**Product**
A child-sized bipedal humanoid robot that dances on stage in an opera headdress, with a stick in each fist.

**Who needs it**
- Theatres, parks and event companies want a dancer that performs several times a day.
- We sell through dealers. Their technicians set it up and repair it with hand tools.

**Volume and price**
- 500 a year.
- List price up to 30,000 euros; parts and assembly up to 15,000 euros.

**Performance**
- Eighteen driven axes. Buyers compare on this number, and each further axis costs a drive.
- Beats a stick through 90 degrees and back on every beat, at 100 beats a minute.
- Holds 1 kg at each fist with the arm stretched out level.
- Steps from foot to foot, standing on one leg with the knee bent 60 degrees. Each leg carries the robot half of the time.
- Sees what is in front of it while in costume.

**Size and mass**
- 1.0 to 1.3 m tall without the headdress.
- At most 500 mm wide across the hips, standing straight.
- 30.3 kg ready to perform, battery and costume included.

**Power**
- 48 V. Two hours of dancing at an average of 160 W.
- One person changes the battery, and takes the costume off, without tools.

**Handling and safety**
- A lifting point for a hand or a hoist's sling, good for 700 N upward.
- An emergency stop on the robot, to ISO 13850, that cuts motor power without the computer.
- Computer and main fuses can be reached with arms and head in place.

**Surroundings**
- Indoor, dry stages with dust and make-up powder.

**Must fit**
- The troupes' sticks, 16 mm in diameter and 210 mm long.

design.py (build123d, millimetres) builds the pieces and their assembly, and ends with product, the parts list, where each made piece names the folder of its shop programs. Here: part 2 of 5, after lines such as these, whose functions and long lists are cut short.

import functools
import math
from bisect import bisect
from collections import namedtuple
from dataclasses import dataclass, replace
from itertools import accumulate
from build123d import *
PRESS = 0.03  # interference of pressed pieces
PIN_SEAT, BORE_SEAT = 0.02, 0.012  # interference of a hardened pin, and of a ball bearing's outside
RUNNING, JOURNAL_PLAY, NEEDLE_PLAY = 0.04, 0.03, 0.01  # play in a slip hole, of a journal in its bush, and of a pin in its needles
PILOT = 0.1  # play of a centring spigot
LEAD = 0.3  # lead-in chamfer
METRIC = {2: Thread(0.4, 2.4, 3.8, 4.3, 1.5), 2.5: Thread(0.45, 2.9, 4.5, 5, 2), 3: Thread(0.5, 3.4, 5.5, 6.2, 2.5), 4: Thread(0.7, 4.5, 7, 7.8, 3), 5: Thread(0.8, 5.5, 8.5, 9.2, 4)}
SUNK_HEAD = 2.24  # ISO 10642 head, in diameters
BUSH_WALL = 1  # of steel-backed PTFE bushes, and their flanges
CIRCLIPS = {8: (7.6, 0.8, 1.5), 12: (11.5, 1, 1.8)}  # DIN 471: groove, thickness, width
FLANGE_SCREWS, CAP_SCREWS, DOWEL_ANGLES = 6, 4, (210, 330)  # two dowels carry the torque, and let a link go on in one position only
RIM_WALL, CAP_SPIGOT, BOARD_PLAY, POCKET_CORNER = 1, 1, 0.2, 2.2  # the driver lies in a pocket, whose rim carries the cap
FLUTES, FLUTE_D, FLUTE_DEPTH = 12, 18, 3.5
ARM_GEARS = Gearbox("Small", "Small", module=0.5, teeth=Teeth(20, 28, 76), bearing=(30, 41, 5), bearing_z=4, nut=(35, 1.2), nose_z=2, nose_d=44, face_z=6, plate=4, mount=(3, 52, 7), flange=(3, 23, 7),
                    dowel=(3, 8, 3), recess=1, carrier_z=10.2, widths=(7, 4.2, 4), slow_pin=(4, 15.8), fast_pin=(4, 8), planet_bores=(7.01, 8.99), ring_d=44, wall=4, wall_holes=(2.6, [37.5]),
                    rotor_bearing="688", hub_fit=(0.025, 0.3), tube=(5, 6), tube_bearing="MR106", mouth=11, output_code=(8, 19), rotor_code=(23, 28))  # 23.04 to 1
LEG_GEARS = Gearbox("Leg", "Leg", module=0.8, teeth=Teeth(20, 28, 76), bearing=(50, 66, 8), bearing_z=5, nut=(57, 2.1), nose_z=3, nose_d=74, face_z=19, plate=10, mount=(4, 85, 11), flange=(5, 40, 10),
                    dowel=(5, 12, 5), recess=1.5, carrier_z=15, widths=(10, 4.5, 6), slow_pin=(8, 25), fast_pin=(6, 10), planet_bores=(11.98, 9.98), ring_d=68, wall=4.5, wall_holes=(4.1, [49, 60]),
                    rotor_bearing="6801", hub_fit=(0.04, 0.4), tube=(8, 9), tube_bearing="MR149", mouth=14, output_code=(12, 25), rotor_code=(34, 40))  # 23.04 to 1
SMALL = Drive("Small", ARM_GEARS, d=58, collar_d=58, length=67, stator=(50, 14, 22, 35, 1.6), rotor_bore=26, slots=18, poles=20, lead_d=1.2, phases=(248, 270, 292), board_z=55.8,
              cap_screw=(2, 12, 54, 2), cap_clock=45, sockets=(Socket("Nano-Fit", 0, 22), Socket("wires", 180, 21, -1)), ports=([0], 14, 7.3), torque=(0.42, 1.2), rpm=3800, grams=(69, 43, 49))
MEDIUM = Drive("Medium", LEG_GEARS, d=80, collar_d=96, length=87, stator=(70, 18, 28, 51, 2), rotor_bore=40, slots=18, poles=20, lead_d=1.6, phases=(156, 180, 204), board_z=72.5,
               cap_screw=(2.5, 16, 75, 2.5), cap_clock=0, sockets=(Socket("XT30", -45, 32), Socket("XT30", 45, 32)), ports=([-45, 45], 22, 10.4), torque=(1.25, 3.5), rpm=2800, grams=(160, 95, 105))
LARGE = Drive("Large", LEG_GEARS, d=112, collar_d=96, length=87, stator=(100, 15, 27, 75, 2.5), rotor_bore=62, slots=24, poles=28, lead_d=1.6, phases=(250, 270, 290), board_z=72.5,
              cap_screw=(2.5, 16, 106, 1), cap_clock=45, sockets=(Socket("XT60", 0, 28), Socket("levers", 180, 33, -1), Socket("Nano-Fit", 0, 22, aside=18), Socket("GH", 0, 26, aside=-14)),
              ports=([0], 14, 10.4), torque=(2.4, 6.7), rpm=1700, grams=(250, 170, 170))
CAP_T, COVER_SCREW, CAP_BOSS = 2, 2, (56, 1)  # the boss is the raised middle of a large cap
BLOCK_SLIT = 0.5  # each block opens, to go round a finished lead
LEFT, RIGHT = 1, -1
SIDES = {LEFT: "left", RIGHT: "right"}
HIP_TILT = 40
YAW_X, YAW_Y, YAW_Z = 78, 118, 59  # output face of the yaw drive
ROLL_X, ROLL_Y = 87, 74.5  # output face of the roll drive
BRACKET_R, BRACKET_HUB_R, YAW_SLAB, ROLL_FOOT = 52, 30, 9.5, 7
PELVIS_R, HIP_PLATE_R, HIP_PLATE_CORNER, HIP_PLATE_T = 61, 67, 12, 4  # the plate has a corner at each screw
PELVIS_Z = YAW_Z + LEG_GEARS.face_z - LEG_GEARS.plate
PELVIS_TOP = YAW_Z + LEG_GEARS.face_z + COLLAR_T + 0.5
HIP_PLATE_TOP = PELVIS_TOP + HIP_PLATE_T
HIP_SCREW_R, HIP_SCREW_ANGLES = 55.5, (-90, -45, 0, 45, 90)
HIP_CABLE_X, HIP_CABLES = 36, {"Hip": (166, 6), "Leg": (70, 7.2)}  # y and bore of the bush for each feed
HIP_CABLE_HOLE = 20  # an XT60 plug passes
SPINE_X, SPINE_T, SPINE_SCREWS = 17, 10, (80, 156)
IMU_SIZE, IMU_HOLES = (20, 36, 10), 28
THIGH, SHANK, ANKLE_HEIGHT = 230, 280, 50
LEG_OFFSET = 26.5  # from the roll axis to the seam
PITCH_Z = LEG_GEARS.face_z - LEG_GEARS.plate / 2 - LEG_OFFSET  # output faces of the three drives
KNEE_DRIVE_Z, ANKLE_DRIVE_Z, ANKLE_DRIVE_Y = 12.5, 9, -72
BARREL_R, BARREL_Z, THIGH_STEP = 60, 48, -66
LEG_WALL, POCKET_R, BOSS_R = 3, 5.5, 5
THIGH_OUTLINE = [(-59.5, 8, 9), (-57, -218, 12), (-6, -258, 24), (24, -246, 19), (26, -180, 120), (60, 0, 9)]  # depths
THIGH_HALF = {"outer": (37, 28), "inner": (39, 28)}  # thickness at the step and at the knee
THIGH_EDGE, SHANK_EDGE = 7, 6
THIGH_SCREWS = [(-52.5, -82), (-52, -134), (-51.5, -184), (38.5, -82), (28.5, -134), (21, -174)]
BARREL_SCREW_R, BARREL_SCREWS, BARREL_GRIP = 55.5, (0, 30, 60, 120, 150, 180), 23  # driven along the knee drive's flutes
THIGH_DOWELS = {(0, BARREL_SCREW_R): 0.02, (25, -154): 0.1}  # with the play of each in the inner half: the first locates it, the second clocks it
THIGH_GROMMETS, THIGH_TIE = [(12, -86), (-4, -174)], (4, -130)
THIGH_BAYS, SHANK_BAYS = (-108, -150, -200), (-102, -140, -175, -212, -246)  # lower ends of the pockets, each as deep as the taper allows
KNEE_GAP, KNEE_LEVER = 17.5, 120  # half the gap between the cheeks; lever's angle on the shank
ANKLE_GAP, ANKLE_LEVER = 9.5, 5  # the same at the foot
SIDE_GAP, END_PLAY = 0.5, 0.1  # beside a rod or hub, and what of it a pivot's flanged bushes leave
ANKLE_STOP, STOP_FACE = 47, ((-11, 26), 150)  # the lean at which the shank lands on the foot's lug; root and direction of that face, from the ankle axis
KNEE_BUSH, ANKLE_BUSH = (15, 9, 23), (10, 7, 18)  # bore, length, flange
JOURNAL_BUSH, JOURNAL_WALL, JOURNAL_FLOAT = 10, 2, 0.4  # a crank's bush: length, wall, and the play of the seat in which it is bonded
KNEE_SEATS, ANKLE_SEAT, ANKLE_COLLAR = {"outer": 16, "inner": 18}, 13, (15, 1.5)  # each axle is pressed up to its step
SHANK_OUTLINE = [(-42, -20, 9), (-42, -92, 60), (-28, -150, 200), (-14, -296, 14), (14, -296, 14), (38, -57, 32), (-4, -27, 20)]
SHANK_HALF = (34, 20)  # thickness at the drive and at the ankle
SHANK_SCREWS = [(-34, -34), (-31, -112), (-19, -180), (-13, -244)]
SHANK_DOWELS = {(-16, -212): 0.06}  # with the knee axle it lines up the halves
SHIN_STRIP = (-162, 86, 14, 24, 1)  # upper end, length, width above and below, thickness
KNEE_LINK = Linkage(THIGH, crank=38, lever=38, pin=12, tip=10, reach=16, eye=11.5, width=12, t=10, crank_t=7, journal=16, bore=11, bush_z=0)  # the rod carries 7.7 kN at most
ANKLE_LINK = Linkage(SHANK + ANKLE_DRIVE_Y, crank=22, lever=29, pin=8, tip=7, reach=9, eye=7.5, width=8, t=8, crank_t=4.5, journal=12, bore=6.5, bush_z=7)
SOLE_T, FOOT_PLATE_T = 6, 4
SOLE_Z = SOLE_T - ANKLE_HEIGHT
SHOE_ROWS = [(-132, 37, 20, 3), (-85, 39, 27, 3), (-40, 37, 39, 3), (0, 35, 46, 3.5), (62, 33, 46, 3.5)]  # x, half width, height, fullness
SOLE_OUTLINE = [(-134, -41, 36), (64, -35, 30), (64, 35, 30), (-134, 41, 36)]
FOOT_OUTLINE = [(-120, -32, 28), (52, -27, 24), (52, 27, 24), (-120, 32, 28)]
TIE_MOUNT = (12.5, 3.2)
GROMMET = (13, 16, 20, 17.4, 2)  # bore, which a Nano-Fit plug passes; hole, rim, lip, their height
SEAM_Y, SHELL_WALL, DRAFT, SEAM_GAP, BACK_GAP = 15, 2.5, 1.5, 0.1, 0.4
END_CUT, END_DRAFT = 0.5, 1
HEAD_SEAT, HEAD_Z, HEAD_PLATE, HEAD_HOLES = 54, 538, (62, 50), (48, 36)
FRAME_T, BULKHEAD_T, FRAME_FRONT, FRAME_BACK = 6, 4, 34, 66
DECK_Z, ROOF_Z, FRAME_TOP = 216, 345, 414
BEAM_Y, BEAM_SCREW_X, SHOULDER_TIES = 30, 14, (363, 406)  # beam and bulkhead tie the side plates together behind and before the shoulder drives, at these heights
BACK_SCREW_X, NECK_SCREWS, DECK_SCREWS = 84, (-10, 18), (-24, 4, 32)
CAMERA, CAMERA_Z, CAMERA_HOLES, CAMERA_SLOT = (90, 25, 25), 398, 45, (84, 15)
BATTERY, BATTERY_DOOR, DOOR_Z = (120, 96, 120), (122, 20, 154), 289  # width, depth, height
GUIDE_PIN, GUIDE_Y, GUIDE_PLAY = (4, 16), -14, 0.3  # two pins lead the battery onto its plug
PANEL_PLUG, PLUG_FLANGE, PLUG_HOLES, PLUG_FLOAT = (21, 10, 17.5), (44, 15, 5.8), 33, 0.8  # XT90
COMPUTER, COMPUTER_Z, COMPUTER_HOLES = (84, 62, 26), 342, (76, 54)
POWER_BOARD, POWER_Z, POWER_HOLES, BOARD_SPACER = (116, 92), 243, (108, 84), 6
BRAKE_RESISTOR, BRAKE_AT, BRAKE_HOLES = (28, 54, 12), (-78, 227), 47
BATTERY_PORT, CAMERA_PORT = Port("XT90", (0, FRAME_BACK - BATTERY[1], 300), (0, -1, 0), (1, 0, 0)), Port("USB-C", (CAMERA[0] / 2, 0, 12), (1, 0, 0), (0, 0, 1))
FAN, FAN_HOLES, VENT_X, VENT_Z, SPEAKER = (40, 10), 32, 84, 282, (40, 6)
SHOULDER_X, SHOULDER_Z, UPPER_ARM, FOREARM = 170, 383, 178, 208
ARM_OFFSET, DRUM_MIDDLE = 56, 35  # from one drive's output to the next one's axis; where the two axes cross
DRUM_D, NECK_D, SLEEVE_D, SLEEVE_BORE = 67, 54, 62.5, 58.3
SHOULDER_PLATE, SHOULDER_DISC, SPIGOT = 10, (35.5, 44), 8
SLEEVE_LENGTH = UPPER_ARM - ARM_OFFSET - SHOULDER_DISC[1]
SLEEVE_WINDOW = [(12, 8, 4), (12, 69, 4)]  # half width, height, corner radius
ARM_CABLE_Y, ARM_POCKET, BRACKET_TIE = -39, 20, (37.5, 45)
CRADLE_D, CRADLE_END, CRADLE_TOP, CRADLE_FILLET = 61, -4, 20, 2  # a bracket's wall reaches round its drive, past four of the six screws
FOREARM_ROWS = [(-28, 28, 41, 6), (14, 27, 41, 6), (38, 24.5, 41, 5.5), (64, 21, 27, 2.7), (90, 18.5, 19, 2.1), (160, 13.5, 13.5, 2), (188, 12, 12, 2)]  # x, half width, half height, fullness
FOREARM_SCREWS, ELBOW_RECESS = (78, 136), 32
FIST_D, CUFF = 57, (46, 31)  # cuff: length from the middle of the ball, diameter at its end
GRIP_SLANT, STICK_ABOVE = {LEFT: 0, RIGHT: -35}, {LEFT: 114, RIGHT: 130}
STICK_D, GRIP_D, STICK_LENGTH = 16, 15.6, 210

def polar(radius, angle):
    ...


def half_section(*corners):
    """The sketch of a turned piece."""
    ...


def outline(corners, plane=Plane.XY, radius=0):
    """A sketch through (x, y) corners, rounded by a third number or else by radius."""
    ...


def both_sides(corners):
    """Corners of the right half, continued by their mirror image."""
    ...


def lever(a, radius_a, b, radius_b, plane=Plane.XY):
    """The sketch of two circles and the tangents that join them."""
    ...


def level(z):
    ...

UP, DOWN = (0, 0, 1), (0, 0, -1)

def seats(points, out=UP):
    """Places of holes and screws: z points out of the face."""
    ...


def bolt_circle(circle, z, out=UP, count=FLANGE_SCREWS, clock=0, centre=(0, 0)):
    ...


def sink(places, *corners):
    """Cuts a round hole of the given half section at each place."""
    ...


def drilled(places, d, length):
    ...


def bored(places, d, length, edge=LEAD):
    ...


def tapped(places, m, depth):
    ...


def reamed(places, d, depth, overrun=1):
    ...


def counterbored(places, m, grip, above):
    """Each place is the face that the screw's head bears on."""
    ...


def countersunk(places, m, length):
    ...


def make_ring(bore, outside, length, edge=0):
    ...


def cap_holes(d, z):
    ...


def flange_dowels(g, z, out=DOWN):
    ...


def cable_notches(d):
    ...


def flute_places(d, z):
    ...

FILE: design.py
def cap_blank(d):
    spigot, inside, (boss, high) = d.rim_z - CAP_SPIGOT, d.length - CAP_T, CAP_BOSS
    middle = [(boss + 2 * high, d.length), (boss, d.length + high), (0, d.length + high), (0, inside + high), (boss - 2, inside + high), (boss, inside)] if d is LARGE else [(0, d.length), (0, inside)]
    return (d.stator[0], spigot), (d.pocket_d - PILOT, spigot, LEAD), (d.pocket_d - PILOT, d.rim_z), (d.d, d.rim_z, LEAD), (d.d, d.length, 1.5), *middle, (d.stator[0], inside)


def make_rear_cap(d):
    m, _, circle, sunk = d.cap_screw
    with BuildPart() as cap:
        revolve(half_section(*cap_blank(d)), Axis.Z)
        with BuildSketch(level(d.length - sunk)):  # open seats for the screw heads
            with PolarLocations(circle / 2 + 3, CAP_SCREWS, d.cap_clock):
                SlotCenterToCenter(6, METRIC[m].head + 1)
        extrude(amount=sunk, mode=Mode.SUBTRACT)
        with BuildSketch(level(d.rim_z)):  # the spigot passes the housing's bosses
            with PolarLocations(circle / 2, CAP_SCREWS, d.cap_clock):
                Rectangle(12, 11)
        extrude(amount=-CAP_SPIGOT, mode=Mode.SUBTRACT)
        drilled(cap_holes(d, d.length), METRIC[m].clear, d.length)
        cable_notches(d)
        if d.fluted:
            drilled(flute_places(d, d.length), FLUTE_D, d.length)
        if d is SMALL:
            drilled(cover_screws(d.length), COVER_SCREW, CAP_T)  # tapped for a drum cover
    return cap.part


def make_cable_block(b):
    with BuildPart() as block:
        with BuildSketch():
            Rectangle(b.width, b.high)
            Circle(b.bore / 2, mode=Mode.SUBTRACT)
            Rectangle(BLOCK_SLIT, b.high, align=(Align.CENTER, Align.MIN), mode=Mode.SUBTRACT)
        extrude(amount=b.t)
    return block.part


# ================================================================ sculpted bodies and mouldings
def section(x, y0, y1, z0, z1, n, mid, slope, side):
    """The outline across X at x: y0 to y1 wide at height mid, z0 to z1 high. n: 2 an ellipse, 3 full, 6 nearly square; (above, below) if they differ. Both halves lean in from mid by slope, the draft."""
    y, half, edges = (y0 + y1) / 2, (y1 - y0) / 2, []
    for high, power in zip((z1 - mid, z0 - mid), n if isinstance(n, tuple) else (n, n)):
        if abs(high) < 1e-6:
            edges.append(Edge.make_line((x, y1, mid), (x, y0, mid)))
            continue
        lean = min(slope * abs(high), 0.6 * half)
        turns = [k * math.pi / 400 for k in range(401)]
        rise = [abs(math.sin(t)) ** (2 / power) if 0 < k < 400 else 0 for k, t in enumerate(turns)]
        fine = [Vector(x, y + (half - lean * r) * math.copysign(abs(math.cos(t)) ** (2 / power), math.cos(t)), mid + high * r) for t, r in zip(turns, rise)]
        run = [0, *accumulate((b - a).length for a, b in zip(fine, fine[1:]))]
        spots = [(bisect(run, s := run[-1] * k / 12) - 1, s) for k in range(1, 12)]
        points = [fine[0], *(fine[i] + (fine[i + 1] - fine[i]) * ((s - run[i]) / (run[i + 1] - run[i])) for i, s in spots), fine[-1]]
        ways = [Vector(0, -lean, way * high).normalized() * (run[-1] / 12) for way in (1, -1)]
        edges.append(Edge.make_spline(points, ways, parameters=list(range(13)), scale=False))
    return Wire([edges[side < 0], Edge.make_line((x, y0, mid), (x, y1, mid))] if side else edges)


def rounded(s, depth, how):
    """Rows that close the end s over depth: a "dome", a barrel about "y" or "z" (which narrows at its tip, for draft), or "flat" with an edge of that radius."""
    x, y0, y1, z0, z1, n, mid = s
    y, out = (y0 + y1) / 2, []
    for f in (0.12, 0.2, 0.3, 0.4, 0.5, 0.6, 0.7, 0.8, 0.87, 0.93, 0.97, 0.99, 1):
        fy, fz = {"dome": (f, f), "y": (1, f), "z": (f, 1 - (1 - f) ** 4 * 1.3), "flat": (1, 1)}[how]
        edge = abs(depth) * (1 - f) * (how == "flat")
        out.append((x + depth * (1 - math.sqrt((1 - f * f) / (1 - 0.12 ** 2))), y + (y0 - y) * fy + edge, y + (y1 - y) * fy - edge, mid + (z0 - mid) * fz + edge, mid + (z1 - mid) * fz - edge, n, mid))
    return out


def even(rows):
    """Rows at even steps, on curves that pass through the given ones and never overshoot them: a loft through uneven sections bulges."""
    flat = [(*r[:5], *(r[5] if isinstance(r[5], tuple) else (r[5], r[5])), r[6]) for r in rows]
    steps = [math.hypot(b[0] - a[0], max(abs(v - u) for u, v in zip(a[1:5], b[1:5]))) for a, b in zip(flat, flat[1:])]
    rates = [[(v - u) / h for u, v in zip(a, b)] for a, b, h in zip(flat, flat[1:], steps)]
    slopes = [rates[0], *([2 * p * q / (p + q) if p * q > 0 else 0 for p, q in zip(a, b)] for a, b in zip(rates, rates[1:])), rates[-1]]
    out, count = [], min(max(round(sum(steps) / 15), 20), 40)
    for i in range(count):
        s, k = i * sum(steps) / (count - 1), 0
        while k < len(steps) - 1 and s > steps[k]:
            s, k = s - steps[k], k + 1
        t, h = s / steps[k], steps[k]
        r = [(1 + 2 * t) * (1 - t) ** 2 * a + t * (1 - t) ** 2 * h * p + t * t * (3 - 2 * t) * b + t * t * (t - 1) * h * q for a, b, p, q in zip(flat[k], flat[k + 1], slopes[k], slopes[k + 1])]
        out.append((*r[:5], (r[5], r[6]), r[7]))
    return out


def laid(rows, wall, start, end, past):
    rows = [(*r[:5], r[5] if len(r) > 5 else 2.5, r[6] if len(r) > 6 else (r[3] + r[4]) / 2) for r in rows]
    if wall:
        slope = lambda k, i: (rows[min(k + 1, len(rows) - 1)][i] - rows[max(k - 1, 0)][i]) / (rows[min(k + 1, len(rows) - 1)][0] - rows[max(k - 1, 0)][0])
        rows = [(r[0], *(r[i] + wall * math.hypot(1, slope(k, i)) * (1 if i % 2 else -1) for i in range(1, 5)), *r[5:]) for k, r in enumerate(rows)]
    for way, how in ((1, start), (-1, end)):
        first, rest = (rows[0], rows[1:]) if way > 0 else (rows[-1], rows[-2::-1])
        first = (first[0] + way * (wall if how else -past * bool(wall)), *first[1:])
        rows = ((rounded(first, way * max(how[0] - wall, 1), how[1]) if how else [first]) + rest)[::way]
    return even(rows)


def body(rows, wall=0.0, start=None, end=None, side=0, past=1.0, draft=1.5, at=Plane.XY):
    """A smooth solid along X through rows (x, y0, y1, z0, z1, n, mid); n and mid may be left off; mid = z0 (a flat bottom) is for solid bodies with square or dome ends only.
    start, end: (depth, "dome", "y", "z" or "flat") closes that end inside the first or last x, round or with an edge radius, and the next row lies further in than depth; None cuts it square and leaves it open.
    With wall: the room inside, which runs past an open end. side: 1 or -1 gives only what lies above or below mid; a room then reaches 1 past it, so that a half shell is the one less the other. at: where X, Y and Z lie."""
    rows = [(*r[:6], r[6] - side * bool(wall)) for r in laid(rows, wall, start, end, past)]
    near = [(rows[max(k - 1, 0)], rows[min(k + 1, len(rows) - 1)]) for k in range(len(rows))]
    steep = [min(math.hypot(1, max(abs(b[1] - a[1]), abs(b[2] - a[2])) / (b[0] - a[0])), 4) for a, b in near]
    return Solid.make_loft([at * section(*r, math.tan(math.radians(draft)) * s, side) for r, s in zip(rows, steep)])


def half_body(rows, wall=0.0, **ends):
    """The half above z = 0 of a body through (x, half width, height, fullness) rows, or with a wall the room inside it."""
    solid = body([(x, -half, half, -high, high, n, -1) for x, half, high, n in rows], wall, side=1, draft=DRAFT, **ends)
    return solid if wall else solid.split(Plane.XY)


def end_plane(x, way):
    """A flat end that faces up (1) or down (-1) along X, with draft."""
    return Plane((x, 0, 0), z_dir=(way, 0, math.tan(math.radians(END_DRAFT))))


def faced_half(rows, wall, ends):
    """A half body whose two ends have draft."""
    solid = half_body(rows, wall, **ends)
    for row, way in ((rows[0], -1), (rows[-1], 1)):
        solid = solid.split(end_plane(row[0] - way * (wall + END_CUT), way), Keep.BOTTOM)
    return solid


def drafted(sketch_at, z0, z1, slope=DRAFT):
    """A solid with sloping sides from z0 to z1; sketch_at(z, offset) gives its outline."""
    ends = [sketch_at(z0, 0), sketch_at(z1, abs(z1 - z0) * math.tan(math.radians(slope)))]
    with BuildPart() as solid:
        loft(ends, ruled=True)
    return solid.part


def window(x, y, length, width, radius, z0, z1, slope=3):
    """A rounded opening of the given size at z0, wider toward z1."""
    return drafted(lambda z, more: Pos(x, y, z) * RectangleRounded(length + 2 * more, width + 2 * more, radius + more), z0, z1, slope)


def peg(x, y, *corners):
    with BuildPart() as solid:
        revolve(half_section(*corners), Axis.Z)
    return Pos(x, y) * solid.part


def cone(x, y, d, z0, z1, slope=1):
    """A boss or recess of diameter d at z0, wider toward z1."""
    return peg(x, y, (0, z0), (d, z0), (d + 2 * abs(z1 - z0) * math.tan(math.radians(slope)), z1), (0, z1))


def gate_relief(x, y):
    """Room in a rim for the stub of the other half's gate."""
    return window(x, y, 14, 8, 1, 0.5, -1)  # a slit in the seam


def screw_well(x, y, seat, top, hole=3.4, head=6.6):
    """The boss and the recess for a screw that is driven from outside."""
    floor, spread = seat + SHELL_WALL, 2 * (top - seat) * math.tan(math.radians(1))
    return cone(x, y, head + 4, seat, top), peg(x, y, (0, seat), (hole, seat), (hole, floor), (head, floor), (head + spread, top), (0, top))


def insert_boss(x, y, s, seat):
    """A tube from the shell down to seat, for the heat-set insert of a standoff."""
    return peg(x, y, (s.m + 1, seat), (s.m + 4.4, seat), (s.m + 5.1, seat + 35), (s.m + 0.7, seat + 35))


# Each moulding is drawn off its core along +z. The core forms room, bosses and notches, and the lips that reach past the seam; the cavity forms outside and windows.
Moulding = namedtuple("Moulding", "outside room bosses notches windows lips", defaults=((), (), (), ()))


def moulded(m):
    with BuildPart() as shell:
        add(m.outside)
        add(m.room.cut(*m.bosses) if m.bosses else m.room, mode=Mode.SUBTRACT)
        for opening in (*m.notches, *m.windows):
            add(opening, mode=Mode.SUBTRACT)
        for lip in m.lips:
            add(lip)
    return shell.part


def handed(part, side, plane=Plane.XY):
    return part if side == LEFT else mirror(part, plane)


# ================================================================ hips and legs
def spot(origin, z_dir, x_dir):
    return Plane(origin=origin, x_dir=x_dir, z_dir=z_dir).location


def mount_screws(g):
    """Where the screws that hold a drive bear, in the drive's frame."""
    return bolt_circle(g.mount[1], g.nose_z if g.small else g.face_z - g.plate + g.mount[0], DOWN, clock=30)


def flange_screws(g, grip):
    return bolt_circle(g.flange[1], -grip, DOWN)


def drive_seat(place, g):
    """Cuts the bore and the screw holes by which a link carries a drive."""
    bored([place * Pos(0, 0, g.face_z)], g.nose_d + PILOT, g.plate)
    holes, m = [place * p for p in mount_screws(g)], g.mount[0]
    if g.small:
        countersunk(holes, m, g.plate)
    else:
        counterbored(holes, m, g.plate - m, m)


def flange_seat(place, g, grip, above=0, sunk=False, blind=False):
    """Cuts the recess and the screw and dowel holes by which a link sits on a drive's output."""
    bored([place * Pos(0, 0, g.recess)], g.pilot + PILOT, g.recess)
    holes, dowels, m = [place * p for p in flange_screws(g, grip)], [place * p for p in flange_dowels(g, 0, UP)], g.flange[0]
    if sunk:
        countersunk(holes, m, grip)
    elif above:
        counterbored(holes, m, grip, above)
    else:
        drilled(holes, METRIC[m].clear, grip)
    if blind:
        reamed(dowels, g.dowel[0] + RUNNING, g.dowel[2] + 0.5)
    else:
        drilled(dowels, g.dowel[0] + RUNNING, grip + above)


def yaw_drive_place(side):
    return spot((side * YAW_X, YAW_Y, YAW_Z), UP, (-side, 0, 0))


def yaw_flange(side):
    return spot((side * YAW_X, YAW_Y, YAW_Z), UP, (-1, 0, 0))


def roll_drive_place(side):
    inward, upward = polar(1, 60)
    return spot((side * ROLL_X, ROLL_Y, 0), (0, 1, 0), (-side * inward, 0, upward))


def hip_plate_screws(z):
    return seats([(side * (YAW_X + polar(HIP_SCREW_R, a)[0]), YAW_Y + polar(HIP_SCREW_R, a)[1], z) for side in SIDES for a in HIP_SCREW_ANGLES])


def spine_screws(z):
    return seats([(side * SPINE_X, y, z) for side in SIDES for y in SPINE_SCREWS], DOWN)


def hip_cable_holes(z):
    return seats([(side * HIP_CABLE_X, y, z) for y, _ in HIP_CABLES.values() for side in SIDES])


def imu_screws(z):
    return seats([(0, YAW_Y + k * IMU_HOLES / 2, z) for k in (-1, 1)])


def make_pelvis():
    t = PELVIS_TOP - PELVIS_Z
    with BuildPart() as pelvis:
        extrude(lever((-YAW_X, YAW_Y), PELVIS_R, (YAW_X, YAW_Y), PELVIS_R, level(PELVIS_Z)), t, UP)
        for side in SIDES:
            drilled([Pos(side * YAW_X, YAW_Y, PELVIS_TOP)], MEDIUM.collar_d + 1, t - LEG_GEARS.plate)
            drive_seat(yaw_drive_place(side), LEG_GEARS)
        with BuildSketch(level(PELVIS_Z + LEG_WALL)):  # pockets against weight
            with Locations((0, YAW_Y)):
                RectangleRounded(52, 62, 6.5)
                with Locations((0, -51), (0, 51)):
                    RectangleRounded(46, 14, 6.5)
        extrude(amount=t, mode=Mode.SUBTRACT)
        with BuildSketch(level(PELVIS_Z + LEG_GEARS.plate)):  # and between the hip plate's screws
            for start, end in zip(HIP_SCREW_ANGLES, HIP_SCREW_ANGLES[1:]):
                with Locations((YAW_X, YAW_Y)):
                    SlotArc(Edge.make_circle(PELVIS_R - LEG_WALL - 7, start_angle=start + 13, end_angle=end - 13), 14)
            mirror(about=Plane.YZ)
        extrude(amount=t, dir=UP, mode=Mode.SUBTRACT)
        tapped(hip_plate_screws(PELVIS_TOP), 4, 9)
        drilled(spine_screws(PELVIS_Z), METRIC[5].clear, t)
        drilled(hip_cable_holes(PELVIS_TOP), HIP_CABLE_HOLE, t)
    return pelvis.part


def make_hip_plate():
    corners = [(YAW_X + x, YAW_Y + y) for x, y in (polar(HIP_PLATE_R, a) for a in HIP_SCREW_ANGLES)]
    with BuildPart() as plate:
        extrude(outline(both_sides(corners), level(PELVIS_TOP), HIP_PLATE_CORNER), HIP_PLATE_T, UP)
        drilled([Pos(side * YAW_X, YAW_Y, HIP_PLATE_TOP) for side in SIDES], MEDIUM.d + 1, HIP_PLATE_T)
        countersunk(hip_plate_screws(HIP_PLATE_TOP), 4, HIP_PLATE_T)
        drilled(spine_screws(PELVIS_TOP), METRIC[5].clear, HIP_PLATE_T)
        drilled(hip_cable_holes(HIP_PLATE_TOP), HIP_CABLE_HOLE, HIP_PLATE_T)
        drilled(imu_screws(HIP_PLATE_TOP), 3, HIP_PLATE_T)  # tapped
    return plate.part


def make_yaw_bracket(side):
    g = LEG_GEARS
    front, top = ROLL_Y + g.face_z - g.plate, YAW_Z + g.recess
    inner, outer = YAW_X - BRACKET_HUB_R, ROLL_X + BRACKET_HUB_R
    upright = Plane.XZ.offset(-front)
    with BuildPart() as bracket:
        extrude(outline([(inner, top), (inner, YAW_Z - YAW_SLAB - 3, 11), (ROLL_X - BRACKET_R, 14, 40), (ROLL_X - BRACKET_R, -BRACKET_R, BRACKET_R - 1),
                         (ROLL_X + BRACKET_R, -BRACKET_R, BRACKET_R - 1), (ROLL_X + BRACKET_R, 22, 40), (outer, YAW_Z - YAW_SLAB - 4, 11), (outer, top)], upright), g.plate, (0, 1, 0))
        extrude(outline([(inner, front), (outer, front), (outer, front + g.plate), (YAW_X + BRACKET_HUB_R - 3, YAW_Y + BRACKET_HUB_R, 28), (inner, YAW_Y + BRACKET_HUB_R, 28)], level(top)),
                YAW_SLAB + g.recess, DOWN)
        drive_seat(roll_drive_place(LEFT), g)
        flange_seat(yaw_flange(LEFT), g, YAW_SLAB - 5, 5)
    return handed(bracket.part, side, Plane.YZ)


PITCH_DRIVE_PLACE = spot((LEG_OFFSET + PITCH_Z, 0, 0), (-1, 0, 0), (0, 1, 0))
ROLL_FLANGE = spot((0, ROLL_Y, 0), (0, 1, 0), (1, 0, 0))


def make_roll_bracket():
    g, foot = LEG_GEARS, ROLL_Y - ROLL_FOOT
    with BuildPart() as bracket:
        extrude(outline([(foot, -BRACKET_HUB_R), (foot, BRACKET_HUB_R), (18, BRACKET_R, 50), (-BRACKET_R, BRACKET_R, BRACKET_R - 1), (-BRACKET_R, -BRACKET_R, BRACKET_R - 1), (18, -BRACKET_R, 50)], Plane.YZ),
                g.plate / 2, both=True)
        with BuildSketch(Plane.XZ.offset(-foot)):
            Circle(BRACKET_HUB_R)
        extrude(amount=-ROLL_FOOT - g.recess)
        drive_seat(PITCH_DRIVE_PLACE, g)
        flange_seat(ROLL_FLANGE, g, ROLL_FOOT)
    return bracket.part


def tapered_slab(corners, upper, lower, edge):
    """Half a limb on its seam: as thick as upper (y, z) and lower say, with a rounded edge."""
    slope = (upper[1] - lower[1]) / (upper[0] - lower[0])
    with BuildPart() as slab:
        extrude(outline(corners), 2 * upper[1], UP)
        split(bisect_by=Plane(origin=(0, *upper), z_dir=(0, -slope, 1)), keep=Keep.BOTTOM)
        fillet(slab.faces().sort_by(Axis.Z)[-1].edges(), edge)
    return slab.part


def pocket(corners, depth):
    extrude(outline(corners, radius=POCKET_R), depth, UP, mode=Mode.SUBTRACT)


def bay(corners, bosses, top, bottom, rib=None):
    """The sketch of a pocket that leaves a limb's wall and its screw bosses standing, and a rib between two (place, radius) ends."""
    with BuildSketch() as sketch:
        add(outline([(x, y, radius * (radius < 50)) for x, y, radius in corners]))  # shallow blends are left out
        offset(amount=-LEG_WALL - POCKET_R)
        with Locations((0, (top + bottom) / 2)):
            Rectangle(200, top - bottom - 2 * POCKET_R, mode=Mode.INTERSECT)
        with Locations(bosses):
            Circle(BOSS_R + POCKET_R, mode=Mode.SUBTRACT)
        if rib:
            add(lever(*[size for place, radius in rib for size in (place, radius + POCKET_R)]), mode=Mode.SUBTRACT)
        offset(amount=POCKET_R)
    return sketch.sketch


def bay_floor(y, upper, lower):
    return round(upper[1] + (lower[1] - upper[1]) * (y - upper[0]) / (lower[0] - upper[0]) - LEG_WALL, 1)


def thigh_taper(half):
    return (THIGH_STEP, THIGH_HALF[half][0]), (-THIGH, THIGH_HALF[half][1])


def pivot_seat(y, gap, bush):
    """A cheek's bore, with the spot face for its bush's flange"""
    outside, flange, sunk = bush[0] + 2 * BUSH_WALL, bush[2] + 1, SIDE_GAP - END_PLAY - BUSH_WALL
    sink(seats([(0, y, gap)], DOWN), (0, 0), (flange, 0), (flange, sunk), (outside, sunk, 0.8), (outside, -2 * bush[1]), (0, -2 * bush[1]))


def journal_seat(y, link):
    """The bush floats here in slow retaining compound as the limb is closed, and sets in line with the crank's journal."""
    seat = link.journal + 2 * JOURNAL_WALL + JOURNAL_FLOAT
    bored(seats([(0, y, link.bush_z)], DOWN), seat, JOURNAL_BUSH)


def barrel_screws(z, out=UP):
    return seats([(*polar(BARREL_SCREW_R, angle), z) for angle in BARREL_SCREWS], out)


def crank_room(depth):
    """Pockets the barrel, and leaves its rim standing round the screws."""
    drilled(seats([(0, 0, 0)], DOWN), CRANK_ROOM, depth)
    extrude(bay(THIGH_OUTLINE, THIGH_SCREWS, -2 * BOSS_R, THIGH_BAYS[0]), depth, UP, mode=Mode.SUBTRACT)


def seam_holes(half, screws, dowels, grip):
    for place, play in dowels.items():
        reamed(seats([(*place, 0)], DOWN), *((4 - PIN_SEAT, 6) if half == "outer" else (4 + play, 7)))
    if half == "outer":
        tapped(seats([(*p, 0) for p in screws], DOWN), 4, 10)
    else:
        counterbored(seats([(*p, grip) for p in screws]), 4, grip, 40)


KNEE_DRIVE_PLACE = spot((0, 0, KNEE_DRIVE_Z), UP, (*polar(1, -60), 0))
ANKLE_DRIVE_PLACE = spot((0, ANKLE_DRIVE_Y, ANKLE_DRIVE_Z), UP, (*polar(1, 90), 0))
PITCH_FLANGE = spot((0, 0, -PITCH_Z), UP, (1, 0, 0))
SEAM_GRIP = 12
SHANK_TAPER = (ANKLE_DRIVE_Y, SHANK_HALF[0]), (-SHANK, SHANK_HALF[1])
CRANK_ROOM = 2 * (KNEE_LINK.crank + KNEE_LINK.eye + 1.5)
PITCH_GRIP = 5


def hollow_thigh(half, top, barrel=None):
    """Pockets the thigh, and opens it between its cheeks for the shank's hub and lever."""
    for bottom in THIGH_BAYS:
        extrude(bay(THIGH_OUTLINE, [*THIGH_SCREWS, *THIGH_DOWELS], top, bottom, barrel), bay_floor(bottom, *thigh_taper(half)), UP, mode=Mode.SUBTRACT)
    pocket([(-44, -186), (-52, -210, 3), (-70, -210), (-70, -270), (40, -270), (40, -186)], KNEE_GAP)
    pivot_seat(-THIGH, KNEE_GAP, KNEE_BUSH)
    seam_holes(half, THIGH_SCREWS, THIGH_DOWELS, SEAM_GRIP)


def grommet_places(side=LEFT):
    return seats([(*p, side * (bay_floor(bottom, *thigh_taper("outer")) + LEG_WALL)) for p, bottom in zip(THIGH_GROMMETS, THIGH_BAYS[::2])], (0, 0, side))


def make_outer_thigh(side):
    face = KNEE_DRIVE_Z + LEG_GEARS.face_z
    with BuildPart() as thigh:
        add(tapered_slab(THIGH_OUTLINE, *thigh_taper("outer"), THIGH_EDGE))
        split(bisect_by=level(THIGH_HALF["outer"][0]), keep=Keep.BOTTOM)  # level round the barrel
        revolve(half_section((0, 0), (2 * BARREL_R, 0), (2 * BARREL_R, BARREL_Z, 1), (0, BARREL_Z)), Axis.Z)
        drilled([Pos(0, 0, BARREL_Z)], LARGE.d + 1.5, BARREL_Z - face)
        drilled([Pos(*polar(BARREL_R - 1.2 - POCKET_R, angle), BARREL_Z) for angle in BARREL_SCREWS], 2 * POCKET_R, BARREL_Z - face)  # the screws' heads pass
        counterbored(barrel_screws(BARREL_GRIP), 3, BARREL_GRIP, face - BARREL_GRIP)
        crank_room(face - LEG_GEARS.plate)
        hollow_thigh("outer", 0, (((0, 0), BARREL_R), ((0, BARREL_R), BARREL_R)))
        drive_seat(KNEE_DRIVE_PLACE, LEG_GEARS)
        sink(grommet_places(), (0, 10), (GROMMET[2] + 1, 10), (GROMMET[2] + 1, 0), (GROMMET[1], 0), (GROMMET[1], -LEG_WALL), (0, -LEG_WALL))
    return handed(thigh.part, side)


def make_inner_thigh(side):
    hub, room = LEG_GEARS.recess - PITCH_Z, -PITCH_Z - PITCH_GRIP
    with BuildPart() as thigh:
        add(tapered_slab(THIGH_OUTLINE, *thigh_taper("inner"), THIGH_EDGE))
        extrude(outline([(-70, THIGH_STEP), (70, THIGH_STEP), (70, 70), (-70, 70)], level(hub)), BARREL_Z, UP, mode=Mode.SUBTRACT)  # room for the roll bracket
        revolve(half_section((0, 0), (2 * BARREL_R, 0), (2 * BARREL_R, hub), (0, hub)), Axis.Z)
        crank_room(room)
        tapped(barrel_screws(0, DOWN), 3, 8.5)
        hollow_thigh("inner", THIGH_STEP - LEG_WALL)
        add(make_ring(0, KNEE_LINK.journal + 4 * JOURNAL_WALL + JOURNAL_FLOAT, room))
        journal_seat(0, KNEE_LINK)
        flange_seat(PITCH_FLANGE, LEG_GEARS, PITCH_GRIP, sunk=True)
        drilled([Pos(0, 0, hub)], LEG_GEARS.mouth, hub)
    return handed(thigh.part, -side)


def stop_face(along, lean=0):
    """A point on the face with which the shank lands on the foot, from the ankle axis."""
    root, direction = STOP_FACE
    return (Vector(root) + Vector(polar(along, direction))).rotate(Axis.Z, lean)


def shank_half(half):
    hub, slot, tip = KNEE_GAP - SIDE_GAP, KNEE_LINK.t / 2 + SIDE_GAP, polar(KNEE_LINK.lever, KNEE_LEVER)
    bosses, outer = [*SHANK_SCREWS, *SHANK_DOWELS], half == "outer"
    room = ANKLE_DRIVE_Z + ARM_GEARS.nose_z if outer else ANKLE_LINK.bush_z
    rib = None if outer else (((0, ANKLE_DRIVE_Y), ANKLE_LINK.journal / 2 + 3.5), ((0, -24), 2))  # carries the crank's bush
    with BuildPart() as shank:
        add(tapered_slab(SHANK_OUTLINE, *SHANK_TAPER, SHANK_EDGE))
        extrude(outline([(-33, -30), (-33, 60, 11.5), (16, 14, 16), (16, -48)]), hub, UP)  # hub and knee lever
        fillet([shank.edges().filter_by(Axis.Z).sort_by_distance((x, y, hub / 2))[0] for x, y in ((-33, -22), (16, -41))], POCKET_R)
        extrude(outline([(-50, -12), (-12, -12, POCKET_R), (-12, 12, 11.5), (12, 12, 11.5), (12, -14, POCKET_R), (40, -14), (40, 60), (-50, 60)]), slot, UP, mode=Mode.SUBTRACT)  # the rod's slot
        pocket([(-26, -36), (9, -36), (9, -19), (-26, -19)], hub - 4)  # against weight
        bored(seats([(0, 0, 0)], DOWN), KNEE_SEATS[half], hub)
        bored([Pos(*tip, hub)] if outer else seats([(*tip, slot)], DOWN), KNEE_LINK.pin if outer else KNEE_LINK.tip, hub - slot)
        drilled(seats([(0, ANKLE_DRIVE_Y, 0)], DOWN), SMALL.d + 3, room)
        extrude(bay(SHANK_OUTLINE, bosses, ANKLE_DRIVE_Y, SHANK_BAYS[1]), room, UP, mode=Mode.SUBTRACT)
        top, bottoms = (ANKLE_DRIVE_Y - SMALL.d / 2 - LEG_WALL, SHANK_BAYS[1:]) if outer else (ANKLE_DRIVE_Y + SMALL.d / 2 + LEG_WALL, SHANK_BAYS)
        for bottom in bottoms:
            extrude(bay(SHANK_OUTLINE, bosses, top, bottom, rib), bay_floor(bottom, *SHANK_TAPER), UP, mode=Mode.SUBTRACT)
        pocket([(4, -108), (4, -270), (45, -270), (45, -108)], ANKLE_LINK.t / 2 + 1)  # the rod leaves at the back
        pocket([*[(p.X, p.Y - SHANK, 0) for p in map(stop_face, (0, 25))], (-35, -310), (35, -310), (35, -250)], ANKLE_GAP)
        pivot_seat(-SHANK, ANKLE_GAP, ANKLE_BUSH)
        if outer:
            drilled([Pos(0, ANKLE_DRIVE_Y, ANKLE_DRIVE_Z + ARM_GEARS.face_z + 30)], SMALL.d + 0.6, 30)
            drive_seat(ANKLE_DRIVE_PLACE, ARM_GEARS)
        else:
            journal_seat(ANKLE_DRIVE_Y, ANKLE_LINK)
        seam_holes(half, SHANK_SCREWS, SHANK_DOWELS, SEAM_GRIP)
    return shank.part


def make_outer_shank(side):
    return handed(shank_half("outer"), side)


def make_inner_shank(side):
    return handed(shank_half("inner"), -side)


def make_shin_strip():
    _, length, upper, lower, t = SHIN_STRIP
    with BuildPart() as strip:
        extrude(outline(both_sides([(upper / 2, 0, 5), (lower / 2, -length, 2)])), t, UP)
    return strip.part


CRANK_FLANGE = Rot(0, 0, -90)


def crank_angle(link, lever_angle):
    """Where the crank stands when the lever at the rod's other end has that angle."""
    tip = Vector(polar(link.lever, lever_angle)) - Vector(0, link.length)
    spread = math.acos((link.crank ** 2 + tip.length ** 2 - link.length ** 2) / (2 * link.crank * tip.length))
    return lever_angle + math.remainder(math.degrees(math.atan2(tip.Y, tip.X) + math.copysign(spread, tip.X)) - lever_angle, 360)


def circlip_z(link):
    return -link.crank_t - SIDE_GAP - link.t - 2 * END_PLAY


def crank_pegs(link):
    """The outlines of pin and journal, by their distance from the crank's axis."""
    (groove, t, _), face, clip = CIRCLIPS[link.pin], -link.crank_t, circlip_z(link)
    land, end = clip - t - 0.1, face - SIDE_GAP - link.t / 2 - link.bush_z - JOURNAL_BUSH + SIDE_GAP
    pin, journal = link.pin - JOURNAL_PLAY, link.journal - JOURNAL_PLAY
    return {link.crank: ((0, face), (pin, face), (pin, clip), (groove, clip), (groove, land), (pin, land), (pin, land - 0.8, 0.2), (0, land - 0.8)),
            0: ((0, face), (journal, face), (journal, end, 2 * LEAD), (0, end))}


def make_crank(link, g):
    """One piece with its pin and with a journal, which takes the rod's force off the drive's bearing."""
    with BuildPart() as crank:
        extrude(lever((0, 0), g.pilot / 2 + 3, (link.crank, 0), link.eye, level(g.recess)), link.crank_t + g.recess, DOWN)
        for x, corners in crank_pegs(link).items():
            add(peg(x, 0, *corners))
        flange_seat(CRANK_FLANGE, g, link.crank_t, sunk=True)
        bored([Pos()], link.bore, link.length, 1)
    return crank.part


def make_rod(link):
    with BuildPart() as rod:
        with BuildSketch() as shape:
            Rectangle(link.length, link.width, align=(Align.MIN, Align.CENTER))
            with Locations((0, 0), (link.length, 0)):
                Circle(link.eye)
            fillet(shape.vertices().filter_by(lambda v: abs(abs(v.Y) - link.width / 2) < 0.01), 12)
        extrude(amount=link.t / 2, both=True)
        bored([Pos(x, 0, link.t / 2) for x in (0, link.length)], link.pin + 2 * BUSH_WALL, link.t)
    return rod.part


def make_rod_pin(link, tip_fit):
    """The lever's pin: pressed in by its head up to the step at its tip; the rod's bush runs on its middle."""
    head, journal, tip, cheek = link.pin + PRESS, link.pin - JOURNAL_PLAY, link.tip + tip_fit, link.t / 2 + SIDE_GAP
    with BuildPart() as pin:
        revolve(half_section((0, -link.reach), (head, -link.reach, LEAD), (head, -cheek - LEAD), (journal, -cheek), (journal, cheek, 0.1), (tip, cheek), (tip, link.reach, LEAD), (0, link.reach)), Axis.Z)
    return pin.part


def make_knee_pin():
    """The inner half of the shank slides off its tip."""
    return make_rod_pin(KNEE_LINK, -RUNNING)


def make_ankle_pin():
    return make_rod_pin(ANKLE_LINK, PIN_SEAT)


def make_axle(bush, gap, *middle):
    """middle: the corners between its two journals."""
    journal, bore, hub = bush[0] - JOURNAL_PLAY, bush[0] - 5, gap - SIDE_GAP
    with BuildPart() as axle:
        revolve(half_section((bore, -hub - bush[1]), (journal, -hub - bush[1], 0.5), (journal, -hub), (middle[0][0], -hub, 0.2), *middle, (middle[-1][0], hub, 0.2), (journal, hub),
                             (journal, hub + bush[1], 0.5), (bore, hub + bush[1])), Axis.Z)
    return axle.part


def make_knee_axle():
    """Tight in the outer half of the shank; the inner half slides off it."""
    return make_axle(KNEE_BUSH, KNEE_GAP, (KNEE_SEATS["inner"] - RUNNING, 0), (KNEE_SEATS["outer"] + PRESS, 0))


def make_ankle_axle():
    step = ANKLE_GAP - SIDE_GAP - ANKLE_COLLAR[1]
    return make_axle(ANKLE_BUSH, ANKLE_GAP, (ANKLE_SEAT + PRESS, step), (ANKLE_COLLAR[0], step))


def make_foot_frame():
    """x back, z up, from the ankle axis."""
    top, heel_pin = SOLE_Z + FOOT_PLATE_T, polar(ANKLE_LINK.lever, ANKLE_LEVER)
    lug, fork, heel = ANKLE_GAP - SIDE_GAP, ANKLE_LINK.t / 2 + SIDE_GAP, ANKLE_LINK.lever + ANKLE_LINK.pin
    nose, crest = (stop_face(along, ANKLE_STOP) for along in (9, -6))
    with BuildPart() as foot:
        extrude(outline(FOOT_OUTLINE, level(SOLE_Z)), FOOT_PLATE_T, UP)
        with BuildSketch(level(SOLE_Z)):  # windows against weight
            with Locations((-30, -lug - 9), (-30, lug + 9)):
                SlotOverall(100, 11)
        extrude(amount=FOOT_PLATE_T, mode=Mode.SUBTRACT)
        extrude(outline([(-80, top), (-80, top + 3), (nose.X, -28, 12), (nose.X, nose.Y, 0.5), (crest.X, crest.Y, 10), (heel, 10.5, 7), (heel, top)], Plane.XZ), lug, both=True)
        extrude(outline([(-20, top + 5), (heel - 6, top + 5), (heel - 6, -14), (-20, -14)], Plane.XZ, 8.5), lug, both=True, mode=Mode.SUBTRACT)
        extrude(outline([(crest.X, -fork, fork - 0.2), (50, -fork), (50, fork), (crest.X, fork, fork - 0.2)], level(-8)), 30, UP, mode=Mode.SUBTRACT)
        drilled(seats([(0, lug, 0)], (0, 1, 0)), ANKLE_COLLAR[0] + 0.5, ANKLE_COLLAR[1])
        drilled(seats([(0, lug - ANKLE_COLLAR[1], 0)], (0, 1, 0)), ANKLE_SEAT, 2 * lug)
        bored(seats([(heel_pin[0], lug, heel_pin[1])], (0, 1, 0)), ANKLE_LINK.pin, lug)
        drilled(seats([(heel_pin[0], 0, heel_pin[1])], (0, 1, 0)), ANKLE_LINK.tip, lug)
    return foot.part

def shoe():
    ends = dict(start=(32, "dome"), end=(24, "dome"))
    with BuildPart() as ankle_dip:
        extrude(outline(both_sides([(14, -SOLE_Z - 17.5, 12), (34, 60)]), Plane.XZ), 50, both=True)
    return Moulding(half_body(SHOE_ROWS, **ends), half_body(SHOE_ROWS, SHELL_WALL, **ends), windows=[window(2, 0, 80, 45, 10, 26, 60), ankle_dip.part])


def make_shoe():
    return moulded(shoe())


def make_sole():
    with BuildPart() as sole:
        extrude(outline(SOLE_OUTLINE), SOLE_T, UP)
    return sole.part


def make_tie_mount():
    side, high = TIE_MOUNT
    with BuildPart() as mount:
        Box(side, side, 1, align=(Align.CENTER, Align.CENTER, Align.MIN))
        Box(7, 4, high, align=(Align.CENTER, Align.CENTER, Align.MIN))
        with Locations((0, 0, 1.6)):
            Box(3.2, side, 1.2, mode=Mode.SUBTRACT)
    return mount.part


def make_grommet():
    bore, hole, rim, lip, high = GROMMET
    with BuildPart() as grommet:
        revolve(half_section((bore, high, 0.5), (rim, high, 0.7), (rim, 0), (hole, 0), (hole, -LEG_WALL), (lip, -LEG_WALL), (hole - 1, -LEG_WALL - high), (bore, -LEG_WALL - high, 0.5)), Axis.Z)
    return grommet.part


# ================================================================ arms
ARM_FLANGE = spot((ARM_OFFSET, 0, DRUM_MIDDLE), (1, 0, 0), (0, 1, 0))
ARM_FOOT = 6
COVER_Z = ARM_GEARS.face_z + 0.6  # a drum cover seats on the rear cap; its rim stays off the bracket


def make_arm_bracket():
    """Carries one small drive, in whose frame it is drawn, on the output of another; shoulders and elbows share it."""
    g, neck, floor = ARM_GEARS, CRADLE_D / 2 + 0.5, ARM_OFFSET - ARM_FOOT
    rim = [(neck + 4, NECK_D / 2), (neck, NECK_D / 2), (8, DRUM_D / 2, 30), (-DRUM_D / 2, DRUM_D / 2, DRUM_D / 2 - 0.5)]
    with BuildPart() as bracket:
        extrude(outline([*rim, *[(x, -y, *r) for x, y, *r in reversed(rim)]], level(g.nose_z)), CRADLE_TOP - g.nose_z, UP)
        drilled([Pos(0, 0, CRADLE_TOP)], CRADLE_D, CRADLE_TOP - g.face_z)
        fillet(bracket.edges().filter_by_position(Axis.Z, g.face_z - 0.1, g.face_z + 0.1), CRADLE_FILLET)
        with Locations((CRADLE_END, 0, g.face_z)):
            Box(DRUM_D, 2 * DRUM_D, CRADLE_TOP, align=(Align.MAX, Align.CENTER, Align.MIN), mode=Mode.SUBTRACT)
        with BuildSketch(Plane.YZ.offset(neck)):
            with Locations((0, DRUM_MIDDLE)):
                Circle(NECK_D / 2)
        extrude(amount=ARM_OFFSET + g.recess - neck)
        extrude(outline(both_sides([(NECK_D / 2, CRADLE_TOP), (NECK_D / 2, DRUM_MIDDLE)]), Plane.YZ.offset(neck)), 4, (1, 0, 0))
        extrude(outline([(20, -ARM_POCKET), (floor, -ARM_POCKET, 5.2), (floor, ARM_POCKET, 5.2), (20, ARM_POCKET)], level(CRADLE_TOP)), NECK_D, UP, mode=Mode.SUBTRACT)  # room for screws and cable
        drive_seat(Pos(), g)
        flange_seat(ARM_FLANGE, g, ARM_FOOT)
        drilled([ARM_FLANGE], 14, ARM_FOOT)
    return bracket.part


def arch_along_x(width, x0, x1, z0):
    """A bar with a round top about the crossing axis and drafted flanks, in the frame of a drum cover."""
    middle, r = DRUM_MIDDLE - COVER_Z, width / 2
    y, z = polar(r, DRAFT)
    foot = y + (middle + z - z0) * math.tan(math.radians(DRAFT))
    with BuildPart() as bar:
        with BuildSketch(Plane.YZ.offset(x0)):
            with BuildLine():
                ThreePointArc((y, middle + z), (0, middle + r), (-y, middle + z))
                Polyline((-y, middle + z), (-foot, z0), (foot, z0), (y, middle + z))
            make_face()
        extrude(amount=x1 - x0, dir=(1, 0, 0))
    return bar.part


def cover_screws(z):
    return seats([(0, y, z) for y in (-12, 12)])


def drum_cover(skirt):
    """Drawn from its rim up; the elbow's has a skirt over the bracket."""
    high, head, hole = SMALL.length - COVER_Z, SUNK_HEAD * COVER_SCREW, METRIC[COVER_SCREW].clear
    top = high + SHELL_WALL
    with BuildPart() as outside:
        revolve(half_section((0, 0), (DRUM_D, 0), (DRUM_D - 2, top), (0, top)), Axis.Z)
        fillet(outside.edges().sort_by(Axis.Z)[-1], 4)
    drum, room = outside.part, peg(0, 0, (0, -1), (DRUM_D - 4.5, -1), (DRUM_D - 6.5, high, 1), (0, high))
    sinks = [peg(p.position.X, p.position.Y, (0, high), (hole, high), (hole, top - (head - hole) / 2), (head + 2, top + 1), (0, top + 1)) for p in cover_screws(0)]
    cradle = window(CRADLE_END - 0.5 + DRUM_D / 2, 0, DRUM_D, 2 * DRUM_D, 1, CRADLE_TOP + 0.5 - COVER_Z, -1, DRAFT)
    if skirt:
        end = ARM_OFFSET + ARM_GEARS.recess
        with BuildPart() as flank:
            extrude(outline([(DRUM_D / 2 - 6, -1), (DRUM_D / 2 - 4, 27), (end + 5, 27), (end + 5, -1)], Plane.XZ), DRUM_D, both=True)
        return Moulding(drum.fuse(arch_along_x(NECK_D + 7, 0, end, 0)), room, notches=[arch_along_x(NECK_D + 2.5, 0, end + 5, -1), flank.part, cradle], windows=sinks)
    return Moulding(drum, room, notches=[window(DRUM_D / 2, 0, 30, 32, 1, high - 2, -1, DRAFT), cradle], windows=sinks)


def make_shoulder_cover():
    return moulded(drum_cover(skirt=False))


def make_elbow_cover():
    return moulded(drum_cover(skirt=True))


SHOULDER_FLANGE = spot((0, -DRUM_MIDDLE, 0), (0, 1, 0), (1, 0, 0))
ARM_YAW_PLACE = spot((0, 0, ARM_OFFSET - UPPER_ARM), UP, (0, -1, 0))


def sleeve_screws(radius):
    return [spot((*polar(radius, a), SLEEVE_LENGTH - SPIGOT / 2), (*polar(1, a), 0), UP) for a in (60, 150, 210, 300)]


def make_shoulder_link():
    """From the middle of the shoulder: y back, the arm hangs along -z."""
    g, (upper, lower) = ARM_GEARS, SHOULDER_DISC
    front = -DRUM_MIDDLE - SHOULDER_PLATE
    with BuildPart() as link:
        extrude(outline(both_sides([(19, -lower), (19, 4 - upper, 9), (32, -12, 30), (32, 32, 31.5)]), Plane.XZ.offset(-front)), SHOULDER_PLATE + g.recess, (0, 1, 0))
        chamfer(link.faces().sort_by(Axis.Y)[0].edges().filter_by(lambda e: e.center().Z > 1 - lower), 4)
        revolve(half_section((0, -upper), (SLEEVE_D, -upper), (SLEEVE_D, -lower), (SLEEVE_BORE - PILOT, -lower), (SLEEVE_BORE - PILOT, -lower - SPIGOT, LEAD), (0, -lower - SPIGOT)), Axis.Z)
        extrude(outline(both_sides([(19, g.recess - DRUM_MIDDLE), (19, -25, 8.5), (24, -19)]), level(-lower)), lower - upper, UP)
        drilled(seats([(0, 0, -lower - SPIGOT)], DOWN), 38, lower + SPIGOT - upper - 3)
        flange_seat(SHOULDER_FLANGE, g, SHOULDER_PLATE - 3, 3, blind=True)
        drilled([SHOULDER_FLANGE], 14, SHOULDER_PLATE - 2.5)  # the cable turns here and runs down inside the plate
        bored(seats([(0, ARM_CABLE_Y, -lower)], DOWN), 5.4, lower - 4, 1)
        tapped([ARM_YAW_PLACE * p for p in sleeve_screws(SLEEVE_BORE / 2)], 3, 7)
    return link.part


def make_arm_sleeve():
    """In the frame of the yaw drive that it holds."""
    g = ARM_GEARS
    with BuildPart() as sleeve:
        revolve(half_section((0, g.nose_z), (SLEEVE_D, g.nose_z, 1), (SLEEVE_D, SLEEVE_LENGTH, LEAD), (SLEEVE_BORE, SLEEVE_LENGTH, LEAD), (SLEEVE_BORE, g.face_z), (0, g.face_z)), Axis.Z)
        drive_seat(Pos(), g)
        extrude(outline(both_sides(SLEEVE_WINDOW), Plane.YZ), SLEEVE_D, (1, 0, 0), mode=Mode.SUBTRACT)
        countersunk(sleeve_screws(SLEEVE_D / 2), 3, 4)
    return sleeve.part


FOREARM_GRIP = 4.5
ELBOW_FLANGE = spot((0, 0, DRUM_MIDDLE), DOWN, (1, 0, 0))


def forearm(driven):
    """Half a forearm along x; its cheek lies over the elbow drum. The driven half is the casting that carries the load, the other its cover."""
    g, clear, face = ARM_GEARS, DRUM_D / 2 + 1.5, DRUM_MIDDLE + FOREARM_GRIP
    cheek = DRUM_MIDDLE - g.recess if driven else DRUM_MIDDLE + 0.8
    wedge = lambda z, more: outline([(-50, -45), (67 + more, -45), (clear + 6 + more, 0), (67 + more, 45), (-50, 45)], level(z))
    end_wall = drafted(lambda z, more: wedge(z, more + 4), -2, 45, 1)  # shuts the forearm and carries the solid cheek
    bosses, notches, windows = [end_wall], [drafted(wedge, cheek, -1, 3), gate_relief(62, -22)], [cone(0, 0, ELBOW_RECESS, face, face + 5, 10)]
    for x in FOREARM_SCREWS:
        if driven:
            bosses.append(cone(x, 0, 6.5, 0, 40))
        else:
            boss, well = screw_well(x, 0, 0, 40)
            bosses.append(boss)
            windows.append(well)
    return Moulding(forearm_body(), half_body([(24, *FOREARM_ROWS[1][1:]), *FOREARM_ROWS[2:]], SHELL_WALL + 0.3, end=(4, "flat")), bosses, notches, windows)


@functools.cache
def forearm_body():
    return half_body(FOREARM_ROWS, start=(FOREARM_ROWS[0][1], "z"), end=(4, "flat"))


def make_forearm_shell():
    casting = moulded(forearm(driven=True))
    with BuildPart() as shell:
        add(casting)
        flange_seat(ELBOW_FLANGE, ARM_GEARS, FOREARM_GRIP, sunk=True)
        tapped(seats([(x, 0, 0) for x in FOREARM_SCREWS], DOWN), 3, 7)
    return shell.part


def make_forearm_cover():
    return moulded(forearm(driven=False))


def fist_socket():
    """The room for the wrist, and the hollow behind it, along -x from the middle of the ball."""
    (near, wide), (far, narrow) = [(row[0] - FOREARM, 2 * row[1]) for row in FOREARM_ROWS[-2:]]
    return Rot(0, 90, 0) * peg(0, 0, (0, 13), (17, 13, 3), (20, far), (narrow - 0.6, far), (wide - 0.2, near), (wide + 0.8, near - 6), (0, near - 6))


def fist_ball():
    with BuildPart() as ball:
        with BuildSketch(Plane.XZ):
            with BuildLine():
                shoulder = polar(FIST_D / 2, 135)
                ThreePointArc((FIST_D / 2, 0), (0, FIST_D / 2), shoulder)
                Polyline(shoulder, (-CUFF[0], CUFF[1] / 2), (-CUFF[0], 0), (FIST_D / 2, 0))
            make_face()
        revolve(axis=Axis.X)
    return ball.part


def make_fist(side):
    ball, socket = fist_ball(), fist_socket()
    with BuildPart() as fist:
        add(ball)
        add(socket, mode=Mode.SUBTRACT)
        drilled([Rot(0, GRIP_SLANT[side], 0) * Pos(0, 0, FIST_D)], GRIP_D, 2 * FIST_D)  # grips the stick
    return fist.part


def make_stick():
    return make_ring(0, STICK_D, STICK_LENGTH)


# ================================================================ trunk frame; x to the left, y back from the shells' seam, z up from the hip pitch axis
PELVIS_FRAME = Pos(0, -SEAM_Y, 0) * Rot(HIP_TILT, 0, 0)
FORWARD, BACKWARD = (0, -1, 0), (0, 1, 0)
BULKHEAD_Y = -FRAME_FRONT - BULKHEAD_T
SHELVES = (DECK_Z + FRAME_T / 2, ROOF_Z + FRAME_T / 2)


def on_bulkhead(points, above=0):
    return seats([(x, BULKHEAD_Y - above, z) for x, z in points], FORWARD)


def four(centre, pitch):
    return [(centre[0] + i * pitch[0] / 2, centre[1] + k * pitch[1] / 2) for i in (-1, 1) for k in (-1, 1)]


POWER_POSTS, COMPUTER_POSTS, FAN_POSTS = four((0, POWER_Z), POWER_HOLES), four((0, COMPUTER_Z), COMPUTER_HOLES), four((VENT_X, VENT_Z), (FAN_HOLES, FAN_HOLES))[::3]
PLUG_POSTS = [(BATTERY_PORT.at[0] + side * PLUG_HOLES / 2, BATTERY_PORT.at[2]) for side in SIDES]
BRAKE_POSTS = [(BRAKE_AT[0], BRAKE_AT[1] + k * BRAKE_HOLES / 2) for k in (-1, 1)]
HEAD_POSTS = four((0, HEAD_Z), HEAD_HOLES)
CAMERA_POSTS = [(side * CAMERA_HOLES / 2, CAMERA_Z) for side in SIDES]


def shoulder_drive_place(side):
    return spot((side * (SHOULDER_X - ARM_OFFSET), 0, SHOULDER_Z), (-side, 0, 0), FORWARD)


def make_spine_plate():
    low, high = [(PELVIS_FRAME * Pos(0, y, HIP_PLATE_TOP)).position for y in (SPINE_SCREWS[0] - 12, SPINE_SCREWS[1] + 14)]
    with BuildPart() as spine:
        extrude(outline([(low.Y, low.Z), (high.Y, high.Z), (high.Y - 6, DECK_Z), (-FRAME_FRONT, DECK_Z), (-FRAME_FRONT, low.Z + 13)], Plane.YZ), SPINE_T / 2, both=True)
        extrude(outline([(-22, 132), (36, 198), (-22, 198)], Plane.YZ, 6), SPINE_T, both=True, mode=Mode.SUBTRACT)
        tapped([PELVIS_FRAME * p for p in seats([(0, y, HIP_PLATE_TOP) for y in SPINE_SCREWS], DOWN)], 5, 11)
        tapped(seats([(0, y, DECK_Z) for y in DECK_SCREWS]), 4, 11)
    return spine.part


def deck_screws():
    return seats([(side * SPINE_X, y, DECK_Z + FRAME_T) for side in SIDES for y in DECK_SCREWS])


def neck_screws(z):
    return seats([(0, y, z) for y in NECK_SCREWS], DOWN)


def beam_screws(z):
    return seats([(side * BEAM_SCREW_X, BEAM_Y + FRAME_T / 2, z) for side in SIDES], DOWN)


def guide_pins(z):
    return seats([(side * (BATTERY[0] / 2 + GUIDE_PLAY + GUIDE_PIN[0] / 2), GUIDE_Y, z) for side in SIDES])
